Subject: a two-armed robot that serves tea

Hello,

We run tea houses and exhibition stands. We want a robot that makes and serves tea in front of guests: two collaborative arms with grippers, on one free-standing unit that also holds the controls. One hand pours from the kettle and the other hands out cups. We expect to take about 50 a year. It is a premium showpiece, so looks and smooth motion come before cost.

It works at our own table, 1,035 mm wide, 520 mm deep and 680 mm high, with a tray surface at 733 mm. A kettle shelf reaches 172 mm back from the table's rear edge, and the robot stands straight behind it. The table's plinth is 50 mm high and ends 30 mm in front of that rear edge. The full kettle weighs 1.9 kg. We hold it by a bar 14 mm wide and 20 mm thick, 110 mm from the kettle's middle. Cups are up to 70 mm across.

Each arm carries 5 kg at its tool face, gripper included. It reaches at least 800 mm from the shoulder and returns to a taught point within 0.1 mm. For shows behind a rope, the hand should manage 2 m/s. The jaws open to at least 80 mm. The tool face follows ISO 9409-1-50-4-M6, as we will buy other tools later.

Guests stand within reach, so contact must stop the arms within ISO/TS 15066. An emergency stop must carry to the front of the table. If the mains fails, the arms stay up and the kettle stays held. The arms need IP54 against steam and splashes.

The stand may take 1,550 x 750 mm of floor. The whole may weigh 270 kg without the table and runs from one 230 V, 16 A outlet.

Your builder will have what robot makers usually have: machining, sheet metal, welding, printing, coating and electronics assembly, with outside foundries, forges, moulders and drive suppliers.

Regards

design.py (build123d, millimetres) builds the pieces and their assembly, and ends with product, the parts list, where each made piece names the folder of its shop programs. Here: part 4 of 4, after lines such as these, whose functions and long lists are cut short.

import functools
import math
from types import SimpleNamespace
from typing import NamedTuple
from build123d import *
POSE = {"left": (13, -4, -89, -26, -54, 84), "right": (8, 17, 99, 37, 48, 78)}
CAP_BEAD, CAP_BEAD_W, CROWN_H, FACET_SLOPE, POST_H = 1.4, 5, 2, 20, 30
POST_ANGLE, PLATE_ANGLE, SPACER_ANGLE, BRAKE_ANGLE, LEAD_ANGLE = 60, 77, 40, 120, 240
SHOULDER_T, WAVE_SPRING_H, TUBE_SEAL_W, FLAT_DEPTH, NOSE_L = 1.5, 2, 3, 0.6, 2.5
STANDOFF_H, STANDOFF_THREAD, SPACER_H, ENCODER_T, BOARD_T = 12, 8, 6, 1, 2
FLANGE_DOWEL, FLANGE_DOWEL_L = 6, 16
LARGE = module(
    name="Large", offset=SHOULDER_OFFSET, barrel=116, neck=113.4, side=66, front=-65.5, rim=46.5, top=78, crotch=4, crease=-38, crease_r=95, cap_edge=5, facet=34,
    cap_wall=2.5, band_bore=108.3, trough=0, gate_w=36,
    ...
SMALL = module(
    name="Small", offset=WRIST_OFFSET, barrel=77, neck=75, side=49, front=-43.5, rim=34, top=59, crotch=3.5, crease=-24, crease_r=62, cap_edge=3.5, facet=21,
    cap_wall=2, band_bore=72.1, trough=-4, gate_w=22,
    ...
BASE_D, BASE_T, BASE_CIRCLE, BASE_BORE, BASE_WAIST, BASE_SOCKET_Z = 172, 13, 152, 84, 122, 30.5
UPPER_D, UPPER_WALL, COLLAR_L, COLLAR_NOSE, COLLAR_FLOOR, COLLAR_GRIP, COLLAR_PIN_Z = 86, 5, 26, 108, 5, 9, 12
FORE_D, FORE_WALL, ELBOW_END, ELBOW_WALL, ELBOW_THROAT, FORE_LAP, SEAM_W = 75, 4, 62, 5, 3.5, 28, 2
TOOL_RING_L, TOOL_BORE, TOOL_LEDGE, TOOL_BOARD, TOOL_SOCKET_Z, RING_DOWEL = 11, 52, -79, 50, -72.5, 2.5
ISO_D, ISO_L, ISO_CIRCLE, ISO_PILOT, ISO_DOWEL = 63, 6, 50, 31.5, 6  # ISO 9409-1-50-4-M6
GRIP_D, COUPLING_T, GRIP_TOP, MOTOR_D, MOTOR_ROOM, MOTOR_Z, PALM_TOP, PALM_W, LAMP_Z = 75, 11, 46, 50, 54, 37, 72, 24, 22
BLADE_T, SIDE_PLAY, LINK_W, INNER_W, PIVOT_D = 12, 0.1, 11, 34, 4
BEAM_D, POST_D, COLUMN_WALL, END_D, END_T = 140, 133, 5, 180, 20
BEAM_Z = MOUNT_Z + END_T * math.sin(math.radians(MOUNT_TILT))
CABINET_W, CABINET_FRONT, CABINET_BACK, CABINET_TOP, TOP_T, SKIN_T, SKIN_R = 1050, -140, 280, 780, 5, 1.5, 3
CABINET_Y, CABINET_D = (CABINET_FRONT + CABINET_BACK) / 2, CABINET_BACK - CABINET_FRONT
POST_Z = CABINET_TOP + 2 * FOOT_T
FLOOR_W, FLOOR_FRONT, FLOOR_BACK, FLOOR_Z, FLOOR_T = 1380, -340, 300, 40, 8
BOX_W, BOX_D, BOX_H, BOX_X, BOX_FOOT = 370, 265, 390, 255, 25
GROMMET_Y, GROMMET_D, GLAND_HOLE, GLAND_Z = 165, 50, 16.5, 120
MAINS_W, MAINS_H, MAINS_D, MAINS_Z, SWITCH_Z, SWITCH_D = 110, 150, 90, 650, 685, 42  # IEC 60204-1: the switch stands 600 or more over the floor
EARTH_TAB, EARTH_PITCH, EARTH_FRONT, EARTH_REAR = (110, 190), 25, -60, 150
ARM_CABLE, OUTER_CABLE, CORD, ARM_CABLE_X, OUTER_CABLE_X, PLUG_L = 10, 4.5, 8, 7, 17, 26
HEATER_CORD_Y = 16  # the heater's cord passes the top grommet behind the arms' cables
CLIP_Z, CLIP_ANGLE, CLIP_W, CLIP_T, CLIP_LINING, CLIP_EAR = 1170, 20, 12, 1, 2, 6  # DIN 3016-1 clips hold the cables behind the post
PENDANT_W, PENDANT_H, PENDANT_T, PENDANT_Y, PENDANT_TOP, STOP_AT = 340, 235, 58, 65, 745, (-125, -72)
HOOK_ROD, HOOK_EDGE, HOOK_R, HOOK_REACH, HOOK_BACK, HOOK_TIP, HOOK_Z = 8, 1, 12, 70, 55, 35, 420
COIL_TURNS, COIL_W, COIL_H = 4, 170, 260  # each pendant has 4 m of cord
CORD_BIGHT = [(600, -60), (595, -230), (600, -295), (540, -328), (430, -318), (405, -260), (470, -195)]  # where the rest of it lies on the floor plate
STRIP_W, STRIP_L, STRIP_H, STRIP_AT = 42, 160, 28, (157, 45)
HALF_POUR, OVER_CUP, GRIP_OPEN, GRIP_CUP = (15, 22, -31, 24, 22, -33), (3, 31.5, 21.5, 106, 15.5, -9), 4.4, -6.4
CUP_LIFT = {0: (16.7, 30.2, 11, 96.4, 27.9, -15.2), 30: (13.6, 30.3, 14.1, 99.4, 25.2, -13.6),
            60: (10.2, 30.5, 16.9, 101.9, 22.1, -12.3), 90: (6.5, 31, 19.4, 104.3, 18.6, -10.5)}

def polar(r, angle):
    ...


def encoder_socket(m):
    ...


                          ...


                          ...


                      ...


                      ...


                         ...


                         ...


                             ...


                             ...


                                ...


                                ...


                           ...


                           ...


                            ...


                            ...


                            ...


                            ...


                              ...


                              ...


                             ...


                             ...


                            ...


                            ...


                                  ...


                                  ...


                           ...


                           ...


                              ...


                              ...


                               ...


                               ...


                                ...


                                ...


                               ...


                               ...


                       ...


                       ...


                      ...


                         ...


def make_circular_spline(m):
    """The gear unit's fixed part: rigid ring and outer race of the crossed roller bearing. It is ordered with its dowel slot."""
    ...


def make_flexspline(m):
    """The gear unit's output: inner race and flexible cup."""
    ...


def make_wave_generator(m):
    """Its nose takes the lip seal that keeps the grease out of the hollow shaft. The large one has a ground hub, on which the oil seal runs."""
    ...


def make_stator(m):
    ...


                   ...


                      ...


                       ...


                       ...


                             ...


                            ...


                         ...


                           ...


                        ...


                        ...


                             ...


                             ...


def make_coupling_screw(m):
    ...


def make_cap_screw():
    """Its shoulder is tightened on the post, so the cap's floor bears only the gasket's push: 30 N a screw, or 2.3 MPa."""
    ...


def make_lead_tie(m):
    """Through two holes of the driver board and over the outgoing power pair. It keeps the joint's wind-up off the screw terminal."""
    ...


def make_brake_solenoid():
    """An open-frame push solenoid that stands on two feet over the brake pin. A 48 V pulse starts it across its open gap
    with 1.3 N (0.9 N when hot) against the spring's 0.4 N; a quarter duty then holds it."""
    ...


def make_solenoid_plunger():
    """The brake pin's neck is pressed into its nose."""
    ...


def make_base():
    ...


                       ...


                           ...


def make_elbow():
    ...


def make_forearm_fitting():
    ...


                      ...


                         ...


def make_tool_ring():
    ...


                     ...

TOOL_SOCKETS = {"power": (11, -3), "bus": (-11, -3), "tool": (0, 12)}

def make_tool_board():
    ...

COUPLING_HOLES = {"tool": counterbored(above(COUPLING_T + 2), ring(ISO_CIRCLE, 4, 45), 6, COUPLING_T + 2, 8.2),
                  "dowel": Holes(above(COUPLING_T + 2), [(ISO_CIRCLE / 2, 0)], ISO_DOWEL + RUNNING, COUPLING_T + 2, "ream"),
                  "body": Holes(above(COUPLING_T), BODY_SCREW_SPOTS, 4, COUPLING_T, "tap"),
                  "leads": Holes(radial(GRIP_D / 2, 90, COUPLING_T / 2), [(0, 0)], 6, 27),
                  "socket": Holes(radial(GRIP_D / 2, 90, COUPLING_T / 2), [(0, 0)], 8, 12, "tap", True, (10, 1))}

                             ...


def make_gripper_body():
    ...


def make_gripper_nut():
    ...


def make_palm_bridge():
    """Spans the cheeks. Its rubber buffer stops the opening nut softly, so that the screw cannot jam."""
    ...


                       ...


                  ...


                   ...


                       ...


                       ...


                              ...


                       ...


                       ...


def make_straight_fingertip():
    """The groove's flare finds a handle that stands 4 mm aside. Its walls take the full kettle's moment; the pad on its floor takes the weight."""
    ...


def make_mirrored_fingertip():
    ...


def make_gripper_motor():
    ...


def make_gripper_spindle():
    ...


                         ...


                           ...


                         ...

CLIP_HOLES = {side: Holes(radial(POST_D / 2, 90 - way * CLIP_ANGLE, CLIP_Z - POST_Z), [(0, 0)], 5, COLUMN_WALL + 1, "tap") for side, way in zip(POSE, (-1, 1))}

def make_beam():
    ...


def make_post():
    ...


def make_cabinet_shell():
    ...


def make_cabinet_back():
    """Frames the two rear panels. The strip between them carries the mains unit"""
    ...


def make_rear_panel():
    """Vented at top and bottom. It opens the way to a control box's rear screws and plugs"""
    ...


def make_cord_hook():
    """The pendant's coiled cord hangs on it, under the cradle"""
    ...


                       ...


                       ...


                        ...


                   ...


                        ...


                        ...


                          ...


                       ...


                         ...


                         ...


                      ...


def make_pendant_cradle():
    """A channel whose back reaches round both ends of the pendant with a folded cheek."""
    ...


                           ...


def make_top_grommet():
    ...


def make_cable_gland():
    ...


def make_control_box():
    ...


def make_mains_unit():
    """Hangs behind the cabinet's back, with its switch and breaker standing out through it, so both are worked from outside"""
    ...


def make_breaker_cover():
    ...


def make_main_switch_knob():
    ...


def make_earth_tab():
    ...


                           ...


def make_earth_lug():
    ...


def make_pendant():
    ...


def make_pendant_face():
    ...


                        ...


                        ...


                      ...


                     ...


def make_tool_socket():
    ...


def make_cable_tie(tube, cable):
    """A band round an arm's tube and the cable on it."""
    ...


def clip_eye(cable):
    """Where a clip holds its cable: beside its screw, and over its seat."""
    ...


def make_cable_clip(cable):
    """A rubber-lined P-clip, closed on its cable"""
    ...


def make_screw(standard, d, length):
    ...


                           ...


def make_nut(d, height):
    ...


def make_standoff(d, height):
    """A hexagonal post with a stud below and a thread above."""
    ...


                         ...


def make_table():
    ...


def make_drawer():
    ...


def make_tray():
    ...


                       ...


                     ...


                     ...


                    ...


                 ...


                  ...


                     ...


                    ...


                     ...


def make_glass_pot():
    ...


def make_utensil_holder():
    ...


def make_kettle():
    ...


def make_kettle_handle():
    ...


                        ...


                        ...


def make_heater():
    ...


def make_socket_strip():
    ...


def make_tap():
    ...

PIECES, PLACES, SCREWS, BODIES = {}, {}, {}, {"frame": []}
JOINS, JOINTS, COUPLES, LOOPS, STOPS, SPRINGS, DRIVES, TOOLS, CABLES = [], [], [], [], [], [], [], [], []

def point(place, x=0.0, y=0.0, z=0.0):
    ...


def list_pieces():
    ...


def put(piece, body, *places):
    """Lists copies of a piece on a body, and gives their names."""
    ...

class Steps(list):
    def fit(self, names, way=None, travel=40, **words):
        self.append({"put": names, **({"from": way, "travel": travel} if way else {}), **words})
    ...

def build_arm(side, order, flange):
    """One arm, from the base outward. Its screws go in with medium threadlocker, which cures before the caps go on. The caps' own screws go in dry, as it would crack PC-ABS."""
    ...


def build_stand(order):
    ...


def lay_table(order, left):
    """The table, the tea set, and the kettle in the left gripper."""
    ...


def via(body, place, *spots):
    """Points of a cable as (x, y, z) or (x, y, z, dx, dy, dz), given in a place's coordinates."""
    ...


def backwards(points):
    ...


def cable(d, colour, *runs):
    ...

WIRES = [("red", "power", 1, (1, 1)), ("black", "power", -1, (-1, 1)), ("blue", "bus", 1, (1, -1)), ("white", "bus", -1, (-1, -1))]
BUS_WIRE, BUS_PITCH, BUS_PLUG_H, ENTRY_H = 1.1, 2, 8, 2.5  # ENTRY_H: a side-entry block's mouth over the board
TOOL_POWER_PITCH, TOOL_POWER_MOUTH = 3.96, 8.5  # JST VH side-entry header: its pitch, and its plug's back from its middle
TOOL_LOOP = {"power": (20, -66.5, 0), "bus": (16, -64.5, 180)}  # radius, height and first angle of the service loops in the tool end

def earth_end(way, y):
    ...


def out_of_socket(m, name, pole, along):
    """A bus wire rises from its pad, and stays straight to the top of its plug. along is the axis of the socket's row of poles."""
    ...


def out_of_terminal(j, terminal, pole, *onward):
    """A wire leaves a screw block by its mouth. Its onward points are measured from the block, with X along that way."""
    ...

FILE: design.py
def down_the_tube(j, kind, pole, lane):
    """From a driver board through the wire tube to the output flange. The power pair passes under its tie, and turns back in a slack loop."""
    m, t, (u, v) = j.m, j.outlet, (j.m.lane * k for k in lane)
    top = m.board_z + BOARD_T + m.loop_h
    if kind == "bus":
        start = out_of_socket(m, "bus out", pole, 0)
        run, (x, y) = via(j.case_body, j.case, *start), start[0][:2]
    else:
        r, beside = 3.2 * t.wire + 1, pole * t.wire / 2
        aside = math.sqrt(4 * r ** 2 - (m.loop_h - t.wire / 2) ** 2)
        run = out_of_terminal(j, t, pole, (t.tie, beside, t.wire / 2, 1, 0, 0), (t.tie + r, beside - aside / 2, (m.loop_h + t.wire / 2) / 2, 0, -aside, m.loop_h))
        corner = (t.place * Pos(t.tie + r, beside - aside)).position
        x, y, _ = corner + (Vector(u, v) - corner).normalized() * r
        run += via(j.case_body, j.case, (x, y, top, u - x, v - y, 0))
    inward = Vector(u - x, v - y).normalized()
    knee = Vector(u, v, top) - inward * min(top - m.tube_end, math.dist((x, y), (u, v)) / 2)
    return (run + via(j.case_body, j.case, (*knee, *inward), (u, v, m.tube_end, 0, 0, -1), (u, v, m.deck, 0, 0, -1))
            + via(j.out_body, j.out, (u, v, m.face + 15, 0, 0, -1), (u, v, m.face - NOSE_L, 0, 0, -1)))


def up_the_side(j, kind, pole, lane):
    """From the middle of a housing's side face, past the rear plate's flat, to the driver board's incoming terminal or socket."""
    m, t = j.m, j.m.terminals["power in"]
    board, duct, across = m.board_z + BOARD_T, m.stator / 2 + 5.6, m.lane * (2 * lane[1] + pole)
    run = via(j.case_body, j.case, (duct, across, 13, 0, 0, 1), (duct, across, m.deck, 0, 0, 1))
    if kind == "power":
        r, x, y, z = 3.1 * t.wire, duct - t.x, pole * t.pitch / 2, ENTRY_H + 0.5
        return run + backwards(out_of_terminal(j, t, pole, (x - r, y, z, 1, 0, 0), (x, y, z - r, 0, 0, -1)))
    end = out_of_socket(m, "bus in", pole, 1)
    x, y = end[0][:2]
    return run + via(j.case_body, j.case, (duct, y, board, 0, 0, 1), ((duct + x) / 2, y, board + m.loop_h, -1, 0, 0)) + backwards(via(j.case_body, j.case, *end))


def into_the_tool_end(j, kind, pole):
    """A service loop of 100 mm, so that both plugs are mated with the tool end held clear of the flange. It coils up over the tool board."""
    (r, z, first), (x, y), board = TOOL_LOOP[kind], TOOL_SOCKETS[kind], TOOL_LEDGE + BOARD_T
    r += pole * (j.outlet.wire + 0.2) / 2
    coil = [(*polar(r / 2, first), z, *polar(1, first + 20), 0), *((*polar(r, first + turn), z, *polar(1, first + turn + 90), 0) for turn in (60, 120, 180, 240))]
    if kind == "power":
        x += pole * TOOL_POWER_PITCH / 2
        return via(j.out_body, j.out, *coil, *((x, y - back, board + ENTRY_H, 0, 1, 0) for back in (TOOL_POWER_MOUTH, 0)))
    y += pole * BUS_PITCH / 2  # blue on CANH and white on CANL, as on the driver boards
    return via(j.out_body, j.out, *coil, (*polar(r - 2, first + 310), z, -1, -2, 0), *((x, y, board + h, 0, 0, -1) for h in (BUS_PLUG_H, 0)))


def wire_module(j):
    """Motor phases, brake leads and the encoder's flat cable."""
    m = j.m
    board, edge = m.board_z + BOARD_T, m.board / 2 - 2.2

    def over_the_edge(place, across, socket):
        x, y, _ = (place.inverse() * j.case * Pos(*m.sockets[socket])).position
        return (edge, across, m.encoder_z, 0, 0, 1), (edge, across, board + 1, 0, 0, 1), ((edge + x) / 2, across + y / 2, board + 7.5, x - edge, y, 0), (x, y + across, board, 0, 0, -1)

    leads, brake = j.case * Rot(0, 0, LEAD_ANGLE), j.case * Rot(0, 0, BRAKE_ANGLE)
    t = m.terminals["motor"]
    for phase in (-1, 0, 1):
        y = phase * (t.wire + 0.3)
        cable(t.wire, "black", via(j.case_body, leads, (m.stator / 2 - 4.5, y, m.stator_z + m.stack + m.winding, 0, 0, 1), (m.stator / 2 - 2.5, y, m.plate_z + 1, 1, 0, 1.2),
                                   (edge - 1, y, m.deck - 0.5, 0.4, 0, 1), (edge, y, m.encoder_z, 0, 0, 1), (edge, y, board, 0, 0, 1)),
              backwards(out_of_terminal(j, t, 2 * phase, (t.pitch + 5.2 * t.wire - y, 5.8 * t.wire + y, ENTRY_H + 2.5 * t.wire, -0.4, 1, 0.3))))
    for across, colour in ((-1, "red"), (1, "black")):
        coil = m.pin_r + 5.5
        cable(0.6, colour, via(j.case_body, brake, (coil, across, m.deck + 14, edge - coil, 0, 1.5), (edge, across, m.board_z, 0, 0, 1), *over_the_edge(brake, across, "brake")[1:]))
    x, y, _ = (Rot(0, 0, -LEAD_ANGLE) * Pos(*encoder_socket(m))).position
    cable(0.5, "white", via(j.case_body, leads, (x, y, m.encoder_z, 0, 0, -1), ((x + edge) / 2, (y - 4) / 2, m.encoder_z - 5.5, edge - x, -4 - y, 0), *over_the_edge(leads, -4, "encoder")[:2]),
          via(j.case_body, j.case, (m.sockets["encoder"][0], m.sockets["encoder"][1] - 7, board + 7, 0, 1, 0), (*m.sockets["encoder"], board, 0, 0, -1)))


def wire_arm(arm):
    j1, j2, j3, j4, j5, j6 = arm.joints
    for j in arm.joints:
        wire_module(j)
    for colour, kind, pole, lane in WIRES:
        wire, (u, v) = (kind, pole, lane), (LARGE.lane * k for k in lane)
        big, small = (m.terminals["power in"].wire if kind == "power" else BUS_WIRE for m in (LARGE, SMALL))
        mouth = lambda j: via(j.case_body, j.case, (j.m.mount + 30, v, u, -1, 0, 0), (j.m.mount, v, u, -1, 0, 0)) + up_the_side(j, *wire)
        cable(big, colour, down_the_tube(j1, *wire), via("frame", arm.base, (u, 11, BASE_SOCKET_Z + v, 0, 1, 0), (u, BASE_WAIST / 2 - 19, BASE_SOCKET_Z + v, 0, 1, 0)))
        cable(big, colour, down_the_tube(j2, *wire), up_the_side(j1, *wire))
        cable(big, colour, backwards(mouth(j2)), mouth(j3))
        cable(small, colour, down_the_tube(j3, *wire), via(j3.out_body, arm.elbow, (50, v, u, 1, 0, 0), (110, v, u, 1, 0, 0)), mouth(j4))
        cable(small, colour, down_the_tube(j4, *wire), up_the_side(j5, *wire))
        cable(small, colour, down_the_tube(j5, *wire), up_the_side(j6, *wire))
        cable(small, colour, down_the_tube(j6, *wire), into_the_tool_end(j6, kind, pole))
    board, (x, y) = TOOL_LEDGE + BOARD_T, TOOL_SOCKETS["tool"]
    cable(1.2, "yellow", via(j6.out_body, j6.out, (x, y, board, 0, 0, 1), (x, y + 6, board + 6.5, 0, 1, 0), (0, SMALL.neck / 2 - 11, TOOL_SOCKET_Z + 1, 0, 1, 0)))
    for y, colour in ((-1, "red"), (1, "black")):
        cable(0.8, colour, via(arm.links[6], arm.palm, (GRIP_D / 2 - 10, y, LAMP_Z, -1, 0, 0), (MOTOR_D / 2, y, LAMP_Z, -1, 0, 0)))
    for colour, _, _, (u, v) in WIRES:  # the gripper socket's four leads
        x, z = 0.7 * u, COUPLING_T / 2 + 0.7 * v
        cable(BUS_WIRE, colour, via(arm.links[6], arm.tool, (x, GRIP_D / 2 - 10, z, 0, -1, 0), (x, 9, z, 0, -1, 0), (x, v, MOTOR_Z - 22, 0, 0, 1)))


def under_the_mains_unit(x):
    return x, CABINET_BACK - SKIN_T - MAINS_D / 2, MAINS_Z - MAINS_H / 2, 0, 0, -1


def lay_outer_cables(arm, order):
    way, world, (_, _, upper, fore, wrist1, wrist2, hand) = 1 if arm.side == "right" else -1, Pos(), arm.links
    box_top, behind = FLOOR_Z + BOX_H, BEAM_D / 2 + 12
    # One screw holds both clips: the arm cable's lies on the post with its eye inward, and the gripper cable's on that with its eye outward.
    post, holes = Pos(0, 0, POST_Z), CLIP_HOLES[arm.side]
    clips = {ARM_CABLE: post * holes.seats()[0] * Rot(0, 0, 90 + 90 * way), OUTER_CABLE: post * holes.seats(CLIP_T)[0] * Rot(0, 0, 90 - 90 * way)}
    for piece, place in zip(("Arm cable clip", "Gripper cable clip"), clips.values()):
        order.each(piece, "frame", [place])
    order.screws("Panel screw", "frame", post, holes, 2 * CLIP_T)

    def riser(d, x, box_x):
        eye = (clips[d] * Pos(0, *clip_eye(d))).position
        return [(way * box_x, GROMMET_Y, box_top, 0, 0, 1), (way * x, GROMMET_Y, CABINET_TOP - 70, 0, 0, 1), (way * x, GROMMET_Y, CABINET_TOP + 25, 0, 0, 1),
                (way * (x + 10), behind, POST_Z + 200, 0, 0, 1), *((eye.X, eye.Y, CLIP_Z + z, 0, 0, 1) for z in (-CLIP_W / 2, CLIP_W / 2))]

    cable(ARM_CABLE, "black", via("frame", world, *riser(ARM_CABLE, ARM_CABLE_X, 130), (way * 110, behind + 25, BEAM_Z - 25, way, 0.2, 0), (way * 280, 165, BEAM_Z - 25, way, 0, 0)),
          via("frame", arm.socket, (0, 0, 50, 0, 0, -1), (0, 0, 40, 0, 0, -1)))
    on_tie = lambda body, tie, d: via(body, tie, *(((d + OUTER_CABLE) / 2 + 0.5, 0, z, 0, 0, 1) for z in (-8, 8)))
    j2, j4 = arm.joints[1], arm.joints[3]
    if arm.side == "left":
        hanging = via("frame", world, (-165, behind, 1200, -0.5, 0, -1), (-265, 20, 1050), (-375, -75, 983, -1, -0.5, 0)) + via(upper, j2.case, (95, -72, 30), (160, -50, -32))
        round_the_elbow = [(275, -42, -34), (280, -85, 35), (330, -55, 130), (405, -45, 130)]
        loop = [(-24, -57, 77), (-22, -94, 39)], [(72, 60, 70), (34, 65, 21), (37, 68, -29)], [(84, 60, -33), (42, 93, -5)]
    else:
        hanging = via("frame", world, (175, behind, 1195, 0.5, 0, -1), (228, 70, 950), (325, 60, 855, 1, 0, 0)) + via(upper, j2.case, (105, -68, 45), (135, -55, -25))
        round_the_elbow = [(265, -48, -28), (305, -78, 65), (375, -68, 160), (470, 5, 130)]
        loop = [(-55, 0, 75), (-62, 45, 45)], [(110, -91, 49), (63, -96, 39), (43, -94, -5)], [(-70, 75, -37), (-29, 93, -7)]
    # From its clip the gripper's cable bows over behind the beam, which gives it the length to follow J1 and J2 through their ranges
    # The gripper's cable hangs free between its ties. The loop under the elbow is long enough to wind round it through J3's whole range.
    # The loop at the wrist, over 0.5 m long, lets its joints run through their ranges one at a time; the controller limits how far they wind it up together.
    cable(OUTER_CABLE, "black", via("frame", world, *riser(OUTER_CABLE, OUTER_CABLE_X, 160), (way * 90, behind, BEAM_Z + 30, way, 0, 0)), hanging, on_tie(upper, arm.ties[0], UPPER_D),
          via(upper, j2.case, *round_the_elbow),
          via(fore, arm.elbow, (165, 0, 75)), on_tie(fore, arm.ties[1], FORE_D), via(fore, j4.case, (95, 0, -70)),
          via(wrist1, arm.joints[4].case, *loop[0]), via(wrist2, arm.joints[5].case, *loop[1]), via(hand, arm.tool, *loop[2]),
          via(hand, arm.tool * COUPLING_HOLES["socket"].seats()[0], (0, 0, PLUG_L + 10, 0, 0, -1), (0, 0, PLUG_L, 0, 0, -1)))
    wall, middle = CABINET_W / 2, HOOK_Z + (HOOK_ROD + CORD - COIL_H) / 2
    coil, bight = [], [(way * x, y, FLOOR_Z + CORD / 2 + 0.5) for x, y in CORD_BIGHT]
    bight[0], bight[-1] = (*bight[0], 0, -1, 0), (*bight[-1], way, 0.4, 0)
    for k in range(4 * COIL_TURNS):
        (c, s), out = polar(1, 90 * k), HOOK_REACH - HOOK_R - k * (CORD + 0.5) / 4
        coil.append((way * (wall + out), PENDANT_Y + c * COIL_W / 2, middle + s * COIL_H / 2, 0, -s, c))
    cable(CORD, "black", via("frame", world, (way * (BOX_X + BOX_W / 2), CABINET_Y, GLAND_Z, way, 0, 0), (way * (wall + 26), CABINET_Y, GLAND_Z, way, 0, 0),
                             (way * (wall + HOOK_REACH), CABINET_Y - 45, GLAND_Z - 35, 0, -1, -1), *bight, (way * (wall + 45), CABINET_FRONT, FLOOR_Z + 35),
                             (way * (wall + HOOK_REACH), PENDANT_Y, middle - COIL_H / 2, 0, 1, 0.4), *coil, (way * (wall + 28), PENDANT_Y + 140, PENDANT_TOP - PENDANT_H, 0, 0, 1)))
    cable(CORD, "black", via("frame", world, under_the_mains_unit(way * 35), (way * 30, GROMMET_Y + 25, box_top, 0, -0.3, -1), (way * (BOX_X - BOX_W / 2), GROMMET_Y, box_top - 50, way, 0, 0)))
    for y, inward, lug in ((CABINET_FRONT, 1, EARTH_FRONT), (CABINET_BACK, -1, EARTH_REAR)):
        cable(3, "green", via("frame", world, (way * EARTH_TAB[0], y + 11 * inward, EARTH_TAB[1], 0, inward, 0), (way * 60, y + 50 * inward, EARTH_TAB[1] + 30, -way, 0, 0),
                              (way * EARTH_PITCH, lug + 30, 130, 0, 0, -1), earth_end(way, lug)))
    hook = Vector(point(arm.socket, 0, 0, 4)) - Vector(0, 0, 10.5)
    cap_at = Pos(hook + Vector(-way * 12, 26, -112 if arm.side == "left" else -90)) * Rot(-90, 0, 0)
    order.fit(put("Dust cap", "frame", cap_at), [0, 1, 0])
    cable(1.2, "light grey", via("frame", world, (*hook, 0, 0.5, -1)), via("frame", cap_at, (0, -12, 7, 0, 1, 0)))


def lay_mains():
    cable(CORD, "light grey", via("frame", Pos(), under_the_mains_unit(0), (0, CABINET_BACK - 55, GLAND_Z + 45, 0, 0, -1), (0, CABINET_BACK - 10, GLAND_Z, 0, 1, 0),
                               (0, CABINET_BACK + 26, GLAND_Z, 0, 1, 0), (120, FLOOR_BACK + 90, 5, 1, 0, 0),
                               (FLOOR_W / 2 + 40, FLOOR_BACK, 5, 0, -1, 0), (FLOOR_W / 2 + 60, -100, 5, 0.4, -1, 0), (FLOOR_W / 2 + 350, -210, 5, 1, 0, 0)))
    cable(3, "green", via("frame", Pos(), under_the_mains_unit(15), (5, EARTH_REAR + 35, 130, 0, 0, -1), earth_end(0, EARTH_REAR)))
    cable(6, "yellow", via("frame", Pos(), *((way * (BOX_X - BOX_W / 2), CABINET_Y, FLOOR_Z + 300, 1, 0, 0) for way in (-1, 1))))
    y = GROMMET_Y + HEATER_CORD_Y  # from the top of the mains unit to the heater's socket strip
    cable(CORD, "black", via("frame", Pos(), (0, y + 18, MAINS_Z + MAINS_H / 2, 0, 0, 1), (0, y, CABINET_TOP - 8, 0, 0, 1), (0, y, CABINET_TOP + 5, 0, 0, 1),
                             (30, y, CABINET_TOP + 35, 1, 0, 0), (90, y, CABINET_TOP + 5, 1, 0, 0),
                             (STRIP_AT[0], STRIP_AT[1] + STRIP_L / 2, CABINET_TOP + STRIP_H / 2, 0, -1, 0)))


def pose(side, *angles):
    return {f"{side} J{k}": angle for k, angle in enumerate(angles, 1)}


def copies(piece, shape=None):
    shape = shape or make_screw(*SCREWS[piece])
    return [place * shape for place in PLACES[piece]]


if __name__ == "__main__":
    list_pieces()
    order = Steps()
    beam_ends = build_stand(order)
    arms = [build_arm(side, order, [flange]) for side, flange in zip(POSE, beam_ends)]
    lay_table(order, arms[0])
    lay_mains()

    assembly = Compound(children=[
        *copies("Large housing", make_large_housing()),  # Large housing
        *copies("Large cap", make_large_cap()),  # Large cap
        *copies("Large front ring", make_large_front_ring()),  # Large front ring
        *copies("Large output flange", make_large_output_flange()),  # Large output flange
        *copies("Large rear plate", make_large_rear_plate()),  # Large rear plate
        *copies("Large tube hub", make_large_tube_hub()),  # Large tube hub
        *copies("Large wire tube", make_large_wire_tube()),  # Large wire tube
        *copies("Large wire bush", make_large_wire_bush()),  # Large wire bush
        *copies("Large gasket", make_large_gasket()),  # Large gasket
        *copies("Large rotor shaft", make_large_rotor_shaft()),  # Large rotor shaft
        *copies("Large brake wheel", make_large_brake_wheel()),  # Large brake wheel
        *copies("Large driver board", make_large_driver_board()),  # Large driver board
        *copies("Large encoder board", make_large_encoder_board()),  # Large encoder board
        *copies("Large sliding ring", make_large_sliding_ring()),  # Large sliding ring
        *copies("Large band", make_large_band()),  # Large band
        *copies("Large circular spline", make_circular_spline(LARGE)),  # Large circular spline
        *copies("Large flexspline", make_flexspline(LARGE)),  # Large flexspline
        *copies("Large wave generator", make_wave_generator(LARGE)),  # Large wave generator
        *copies("Large stator", make_stator(LARGE)),  # Large stator
        *copies("Large rotor", make_rotor(LARGE)),  # Large rotor
        *copies("Large bearing inner", make_inner_ring(LARGE)),  # Large bearing inner
        *copies("Large bearing outer", make_outer_ring(LARGE)),  # Large bearing outer
        *copies("Large oil seal", make_oil_seal(LARGE)),  # Large oil seal
        *copies("Large wave spring", make_wave_spring(LARGE)),  # Large wave spring
        *copies("Large brake hub", make_large_brake_hub()),  # Large brake hub
        *copies("Large friction washer", make_large_friction_washer()),  # Large friction washer
        *copies("Large code hub", make_large_code_hub()),  # Large code hub
        *copies("Large clutch spring", make_clutch_spring(LARGE)),  # Large clutch spring
        *copies("Large clutch circlip", make_clutch_circlip(LARGE)),  # Large clutch circlip
        *copies("Large bearing circlip", make_bearing_circlip(LARGE)),  # Large bearing circlip
        *copies("Large tube bearing inner", make_tube_inner_ring(LARGE)),  # Large tube bearing inner
        *copies("Large tube bearing outer", make_tube_outer_ring(LARGE)),  # Large tube bearing outer
        *copies("Large tube seal", make_tube_seal(LARGE)),  # Large tube seal
        *copies("Large code disc", make_code_disc(LARGE)),  # Large code disc
        *copies("Large dowel", make_dowel(LARGE.dowel, LARGE.dowel_l)),  # Large dowel
        *copies("Large gear screw"),  # Large gear screw
        *copies("Large plate screw"),  # Large plate screw
        *copies("Large flange screw"),  # Large flange screw
        *copies("Large coupling screw", make_coupling_screw(LARGE)),  # Large coupling screw
        *copies("Small housing", make_small_housing()),  # Small housing
        *copies("Small cap", make_small_cap()),  # Small cap
        *copies("Small front ring", make_small_front_ring()),  # Small front ring
        *copies("Small output flange", make_small_output_flange()),  # Small output flange
        *copies("Small rear plate", make_small_rear_plate()),  # Small rear plate
        *copies("Small tube hub", make_small_tube_hub()),  # Small tube hub
        *copies("Small wire tube", make_small_wire_tube()),  # Small wire tube
        *copies("Small wire bush", make_small_wire_bush()),  # Small wire bush
        *copies("Small gasket", make_small_gasket()),  # Small gasket
        *copies("Small rotor shaft", make_small_rotor_shaft()),  # Small rotor shaft
        *copies("Small brake wheel", make_small_brake_wheel()),  # Small brake wheel
        *copies("Small driver board", make_small_driver_board()),  # Small driver board
        *copies("Small encoder board", make_small_encoder_board()),  # Small encoder board
        *copies("Small sliding ring", make_small_sliding_ring()),  # Small sliding ring
        *copies("Small band", make_small_band()),  # Small band
        *copies("Small circular spline", make_circular_spline(SMALL)),  # Small circular spline
        *copies("Small flexspline", make_flexspline(SMALL)),  # Small flexspline
        *copies("Small wave generator", make_wave_generator(SMALL)),  # Small wave generator
        *copies("Small stator", make_stator(SMALL)),  # Small stator
        *copies("Small rotor", make_rotor(SMALL)),  # Small rotor
        *copies("Small bearing inner", make_inner_ring(SMALL)),  # Small bearing inner
        *copies("Small bearing outer", make_outer_ring(SMALL)),  # Small bearing outer
        *copies("Small oil seal", make_oil_seal(SMALL)),  # Small oil seal
        *copies("Small wave spring", make_wave_spring(SMALL)),  # Small wave spring
        *copies("Small brake hub", make_small_brake_hub()),  # Small brake hub
        *copies("Small friction washer", make_small_friction_washer()),  # Small friction washer
        *copies("Small code hub", make_small_code_hub()),  # Small code hub
        *copies("Small clutch spring", make_clutch_spring(SMALL)),  # Small clutch spring
        *copies("Small clutch circlip", make_clutch_circlip(SMALL)),  # Small clutch circlip
        *copies("Small bearing circlip", make_bearing_circlip(SMALL)),  # Small bearing circlip
        *copies("Small tube bearing inner", make_tube_inner_ring(SMALL)),  # Small tube bearing inner
        *copies("Small tube bearing outer", make_tube_outer_ring(SMALL)),  # Small tube bearing outer
        *copies("Small tube seal", make_tube_seal(SMALL)),  # Small tube seal
        *copies("Small code disc", make_code_disc(SMALL)),  # Small code disc
        *copies("Small dowel", make_dowel(SMALL.dowel, SMALL.dowel_l)),  # Small dowel
        *copies("Small gear screw"),  # Small gear screw
        *copies("Small plate screw"),  # Small plate screw
        *copies("Small flange screw"),  # Small flange screw
        *copies("Small coupling screw", make_coupling_screw(SMALL)),  # Small coupling screw
        *copies("Brake pin", make_brake_pin()),  # Brake pin
        *copies("Brake spring", make_brake_spring()),  # Brake spring
        *copies("Brake solenoid", make_brake_solenoid()),  # Brake solenoid
        *copies("Solenoid plunger", make_solenoid_plunger()),  # Solenoid plunger
        *copies("Board standoff", make_standoff(2.5, STANDOFF_H)),  # Board standoff
        *copies("Cap post", make_standoff(3, POST_H)),  # Cap post
        *copies("Board spacer", make_board_spacer()),  # Board spacer
        *copies("Board screw"),  # Board screw
        *copies("Brake hub screw"),  # Brake hub screw
        *copies("Code hub screw"),  # Code hub screw
        *copies("Small screw"),  # Small screw
        *copies("Locating screw"),  # Locating screw
        *copies("Cap screw", make_cap_screw()),  # Cap screw
        *copies("Flange dowel", make_dowel(FLANGE_DOWEL, FLANGE_DOWEL_L)),  # Flange dowel
        *copies("Large lead tie", make_lead_tie(LARGE)),  # Large lead tie
        *copies("Small lead tie", make_lead_tie(SMALL)),  # Small lead tie
        *copies("Base", make_base()),  # Base
        *copies("Arm collar", make_arm_collar()),  # Arm collar
        *copies("Forearm fitting", make_forearm_fitting()),  # Forearm fitting
        *copies("Tool ring", make_tool_ring()),  # Tool ring
        *copies("Tool end", make_tool_end()),  # Tool end
        *copies("Upper arm tube", make_upper_arm_tube()),  # Upper arm tube
        *copies("Forearm tube", make_forearm_tube()),  # Forearm tube
        *copies("Elbow", make_elbow()),  # Elbow
        *copies("Tool board", make_tool_board()),  # Tool board
        *copies("Seam ring", make_seam_ring()),  # Seam ring
        *copies("Base socket", make_base_socket()),  # Base socket
        *copies("Base plug", make_base_plug()),  # Base plug
        *copies("Dust cap", make_dust_cap()),  # Dust cap
        *copies("Tool socket", make_tool_socket()),  # Tool socket
        *copies("Base bolt"),  # Base bolt
        *copies("Collar screw"),  # Collar screw
        *copies("Collar set screw"),  # Collar set screw
        *copies("Forearm set screw"),  # Forearm set screw
        *copies("Tool ring screw"),  # Tool ring screw
        *copies("Tool board screw"),  # Tool board screw
        *copies("Base dowel", make_dowel(6, 16)),  # Base dowel
        *copies("Tool dowel", make_dowel(ISO_DOWEL, 12)),  # Tool dowel
        *copies("Tool ring dowel", make_dowel(RING_DOWEL, 10)),  # Tool ring dowel
        *copies("Gripper coupling", make_gripper_coupling()),  # Gripper coupling
        *copies("Gripper body", make_gripper_body()),  # Gripper body
        *copies("Cranked fingertip", make_cranked_fingertip()),  # Cranked fingertip
        *copies("Outer link", make_outer_link()),  # Outer link
        *copies("Inner link", make_inner_link()),  # Inner link
        *copies("Finger", make_finger()),  # Finger
        *copies("Straight fingertip", make_straight_fingertip()),  # Straight fingertip
        *copies("Mirrored fingertip", make_mirrored_fingertip()),  # Mirrored fingertip
        *copies("Crank", make_crank()),  # Crank
        *copies("Gripper nut", make_gripper_nut()),  # Gripper nut
        *copies("Finger pad", make_finger_pad()),  # Finger pad
        *copies("Handle pad", make_handle_pad()),  # Handle pad
        *copies("Gripper motor", make_gripper_motor()),  # Gripper motor
        *copies("Gripper spindle", make_gripper_spindle()),  # Gripper spindle
        *copies("Palm bridge", make_palm_bridge()),  # Palm bridge
        *copies("Nut buffer", make_nut_buffer()),  # Nut buffer
        *copies("Palm bridge screw"),  # Palm bridge screw
        *copies("Gripper lamp", make_gripper_lamp()),  # Gripper lamp
        *copies("Gripper socket", make_gripper_socket()),  # Gripper socket
        *copies("Gripper plug", make_gripper_plug()),  # Gripper plug
        *copies("Link pin", make_dowel(PIVOT_D, PALM_W)),  # Link pin
        *copies("Palm pin", make_dowel(PIVOT_D, 10)),  # Palm pin
        *copies("Finger pin", make_dowel(PIVOT_D, 32)),  # Finger pin
        *copies("Gripper bolt"),  # Gripper bolt
        *copies("Gripper body screw"),  # Gripper body screw
        *copies("Gripper motor screw"),  # Gripper motor screw
        *copies("Fingertip screw"),  # Fingertip screw
        *copies("Beam", make_beam()),  # Beam
        *copies("Post", make_post()),  # Post
        *copies("End flange", make_end_flange()),  # End flange
        *copies("Foot plate", make_foot_plate()),  # Foot plate
        *copies("Riser plate", make_riser_plate()),  # Riser plate
        *copies("Gusset", make_gusset()),  # Gusset
        *copies("Cabinet top", make_cabinet_top()),  # Cabinet top
        *copies("Floor plate", make_floor_plate()),  # Floor plate
        *copies("Frame upright", make_frame_upright()),  # Frame upright
        *copies("Frame rail", make_frame_rail()),  # Frame rail
        *copies("Frame bearer", make_frame_bearer()),  # Frame bearer
        *copies("Panel tab", make_panel_tab()),  # Panel tab
        *copies("Cabinet shell", make_cabinet_shell()),  # Cabinet shell
        *copies("Cabinet back", make_cabinet_back()),  # Cabinet back
        *copies("Access panel", make_access_panel()),  # Access panel
        *copies("Rear panel", make_rear_panel()),  # Rear panel
        *copies("Cord hook", make_cord_hook()),  # Cord hook
        *copies("Pendant cradle", make_pendant_cradle()),  # Pendant cradle
        *copies("Levelling foot", make_levelling_foot()),  # Levelling foot
        *copies("Foot nut", make_nut(12, 6)),  # Foot nut
        *copies("Control box", make_control_box()),  # Control box
        *copies("Mains unit", make_mains_unit()),  # Mains unit
        *copies("Main switch knob", make_main_switch_knob()),  # Main switch knob
        *copies("Breaker cover", make_breaker_cover()),  # Breaker cover
        *copies("Contact washer", make_contact_washer()),  # Contact washer
        *copies("Earth tab", make_earth_tab()),  # Earth tab
        *copies("Earth lug", make_earth_lug()),  # Earth lug
        *copies("Top grommet", make_top_grommet()),  # Top grommet
        *copies("Cable gland", make_cable_gland()),  # Cable gland
        *copies("Gland nut", make_nut(16, 6)),  # Gland nut
        *copies("Pendant", make_pendant()),  # Pendant
        *copies("Pendant face", make_pendant_face()),  # Pendant face
        *copies("Stop button", make_stop_button()),  # Stop button
        *copies("Upper arm tie", make_cable_tie(UPPER_D, OUTER_CABLE)),  # Upper arm tie
        *copies("Forearm tie", make_cable_tie(FORE_D, OUTER_CABLE)),  # Forearm tie
        *copies("Arm cable clip", make_cable_clip(ARM_CABLE)),  # Arm cable clip
        *copies("Gripper cable clip", make_cable_clip(OUTER_CABLE)),  # Gripper cable clip
        *copies("Column bolt"),  # Column bolt
        *copies("Floor screw"),  # Floor screw
        *copies("Panel screw"),  # Panel screw
        *copies("Table", make_table()),  # Table
        *copies("Drawer", make_drawer()),  # Drawer
        *copies("Tray", make_tray()),  # Tray
        *copies("Tray stone", make_tray_stone()),  # Tray stone
        *copies("Bowl cup", make_bowl_cup()),  # Bowl cup
        *copies("Tall cup", make_tall_cup()),  # Tall cup
        *copies("Coaster", make_coaster()),  # Coaster
        *copies("Dish", make_dish()),  # Dish
        *copies("Scoop", make_scoop()),  # Scoop
        *copies("Strainer", make_strainer()),  # Strainer
        *copies("Pitcher", make_pitcher()),  # Pitcher
        *copies("Clay pot", make_clay_pot()),  # Clay pot
        *copies("Glass pot", make_glass_pot()),  # Glass pot
        *copies("Utensil holder", make_utensil_holder()),  # Utensil holder
        *copies("Heater", make_heater()),  # Heater
        *copies("Tap", make_tap()),  # Tap
        *copies("Socket strip", make_socket_strip()),  # Socket strip
        *copies("Kettle", make_kettle()),  # Kettle
        *copies("Kettle handle", make_kettle_handle()),  # Kettle handle
        *copies("Kettle foot", make_kettle_foot()),  # Kettle foot
        *copies("Kettle knob", make_kettle_knob()),  # Kettle knob
    ])

    product = {
        "name": "Dual-arm tea-serving robot",
        "yearly": 50,
        "pieces": PIECES,
        "bodies": BODIES,
        "joins": JOINS,
        "joints": JOINTS,
        "couples": COUPLES,
        "loops": LOOPS,
        "stops": STOPS,
        "springs": SPRINGS,
        "drives": DRIVES,
        "tools": TOOLS,

        # 230 V, 16 A: the grey cord feeds the mains unit (switch, fuse, residual-current breaker), and this both control boxes and the heater's socket strip;
        #   the controller holds the boxes' draw to 3,680 W less the heater's rating;
        #   five green wires, each on a lug and screw of its own, earth the cabinet and its four panels.
        # 48 V, 30 A an arm: control box, 10 mm cable, base plug and socket (35 A), then the red and black pair (2.5 mm2 PTFE, 32 A terminals) from J1 to J3.
        #   That is the three large motors at full power; the controller plans its moves so that the six together take no more.
        #   The box precharges the line with 1 A before its relay closes: a swapped pair is clamped by the diode at that board's inlet, and the relay stays open.
        # 48 V, 10 A: from the fuse and the smaller terminal on J3's board, by 0.75 mm2 PTFE wire, through the wrist boards to the tool board's 10 A plug and 1 A fuse.
        # CAN: the blue and white pair, along the same way, with 120 ohms on the tool board.
        # Earth: from each control box through the 10 mm cable and the base connector's fifth pole to the arm.
        # 12 V, 0.6 A and 3.3 V, 0.1 A: made on each driver board, for the gate drivers, and for processor and encoders.
        # Motors: three black leads to the bridge on their own driver board (large 11 A, 17 A peak; small 3 A, 6 A peak).
        #   Each phase's shunt is biased to mid-scale, so its current is read both ways; the processor's comparators trip the bridge.
        # Brakes: a red and a black lead to 48 V and a 100 V transistor on that board. The motor eases the spoke off the pin, the coil takes 0.33 A for 0.1 s,
        #   and a quarter duty (12 V, 1 W) then holds it. Without current the spring sets the pin, and the slip clutch takes up any motion.
        #   A dead arm can be forced against the clutches, with about 300 N at the wrist, to free a person. Someone pinned may not manage that:
        #   the batteries and release buttons that they need are still to be designed.
        # Encoders: both code discs are read by the encoder board, whose white flat cable goes to that board.
        # 24 V, 4 A: control box, safety relay, then the outer cable (with RS485) and its plug to the gripper motor's driver, which also feeds the red lamp.
        # 12 V, 0.5 A and four signal lines: tool board, yellow bundle, tool socket.
        # Stop buttons: one on each pendant, through its cable to the safety relays, which the yellow cable chains. Stop category 1: the motors brake,
        #   and after 0.5 s the relays take the 48 V from both arms and the 24 V from both grippers, whose self-locking screws keep hold of the kettle.
        "cables": CABLES,
        "order": order,
        "beside": ["Table-1"],
        "show": [
            {"move": {**pose("left", 3, 27, -27, 5, 1, -4), **pose("right", *OVER_CUP), "right gripper": GRIP_OPEN}, "seconds": 1.4},
            {"move": {**pose("left", *HALF_POUR), **pose("right", *CUP_LIFT[0])}, "seconds": 0.8},
            {"move": {**pose("left", 17.5, 1, -25, 59, 32.5, -80.5), "right gripper": GRIP_CUP}, "seconds": 1},
            *({"move": {**pose("right", *CUP_LIFT[z]), "cup": z}, "seconds": 0.25, "steady": True} for z in (30, 60, 90)),
            {"move": pose("left", *HALF_POUR), "seconds": 0.7},
            *({"move": {**pose("right", *CUP_LIFT[z]), "cup": z}, "seconds": 0.25, "steady": True} for z in (60, 30, 0)),
            {"move": {**pose("left", 3, 27, -27, 5, 1, -4), "right gripper": GRIP_OPEN}, "seconds": 0.9},
            {"move": pose("right", *OVER_CUP), "seconds": 0.5},
            {"move": {**pose("left", *[0] * 6), **pose("right", *[0] * 6), "right gripper": 0}, "seconds": 1.2},
        ],
        "spec": {"grams": 230000, "volts": 230, "watts": 500, "mates": [["Tool end-1", "PCD 50"], ["Tool end-2", "PCD 50"]]},
    }
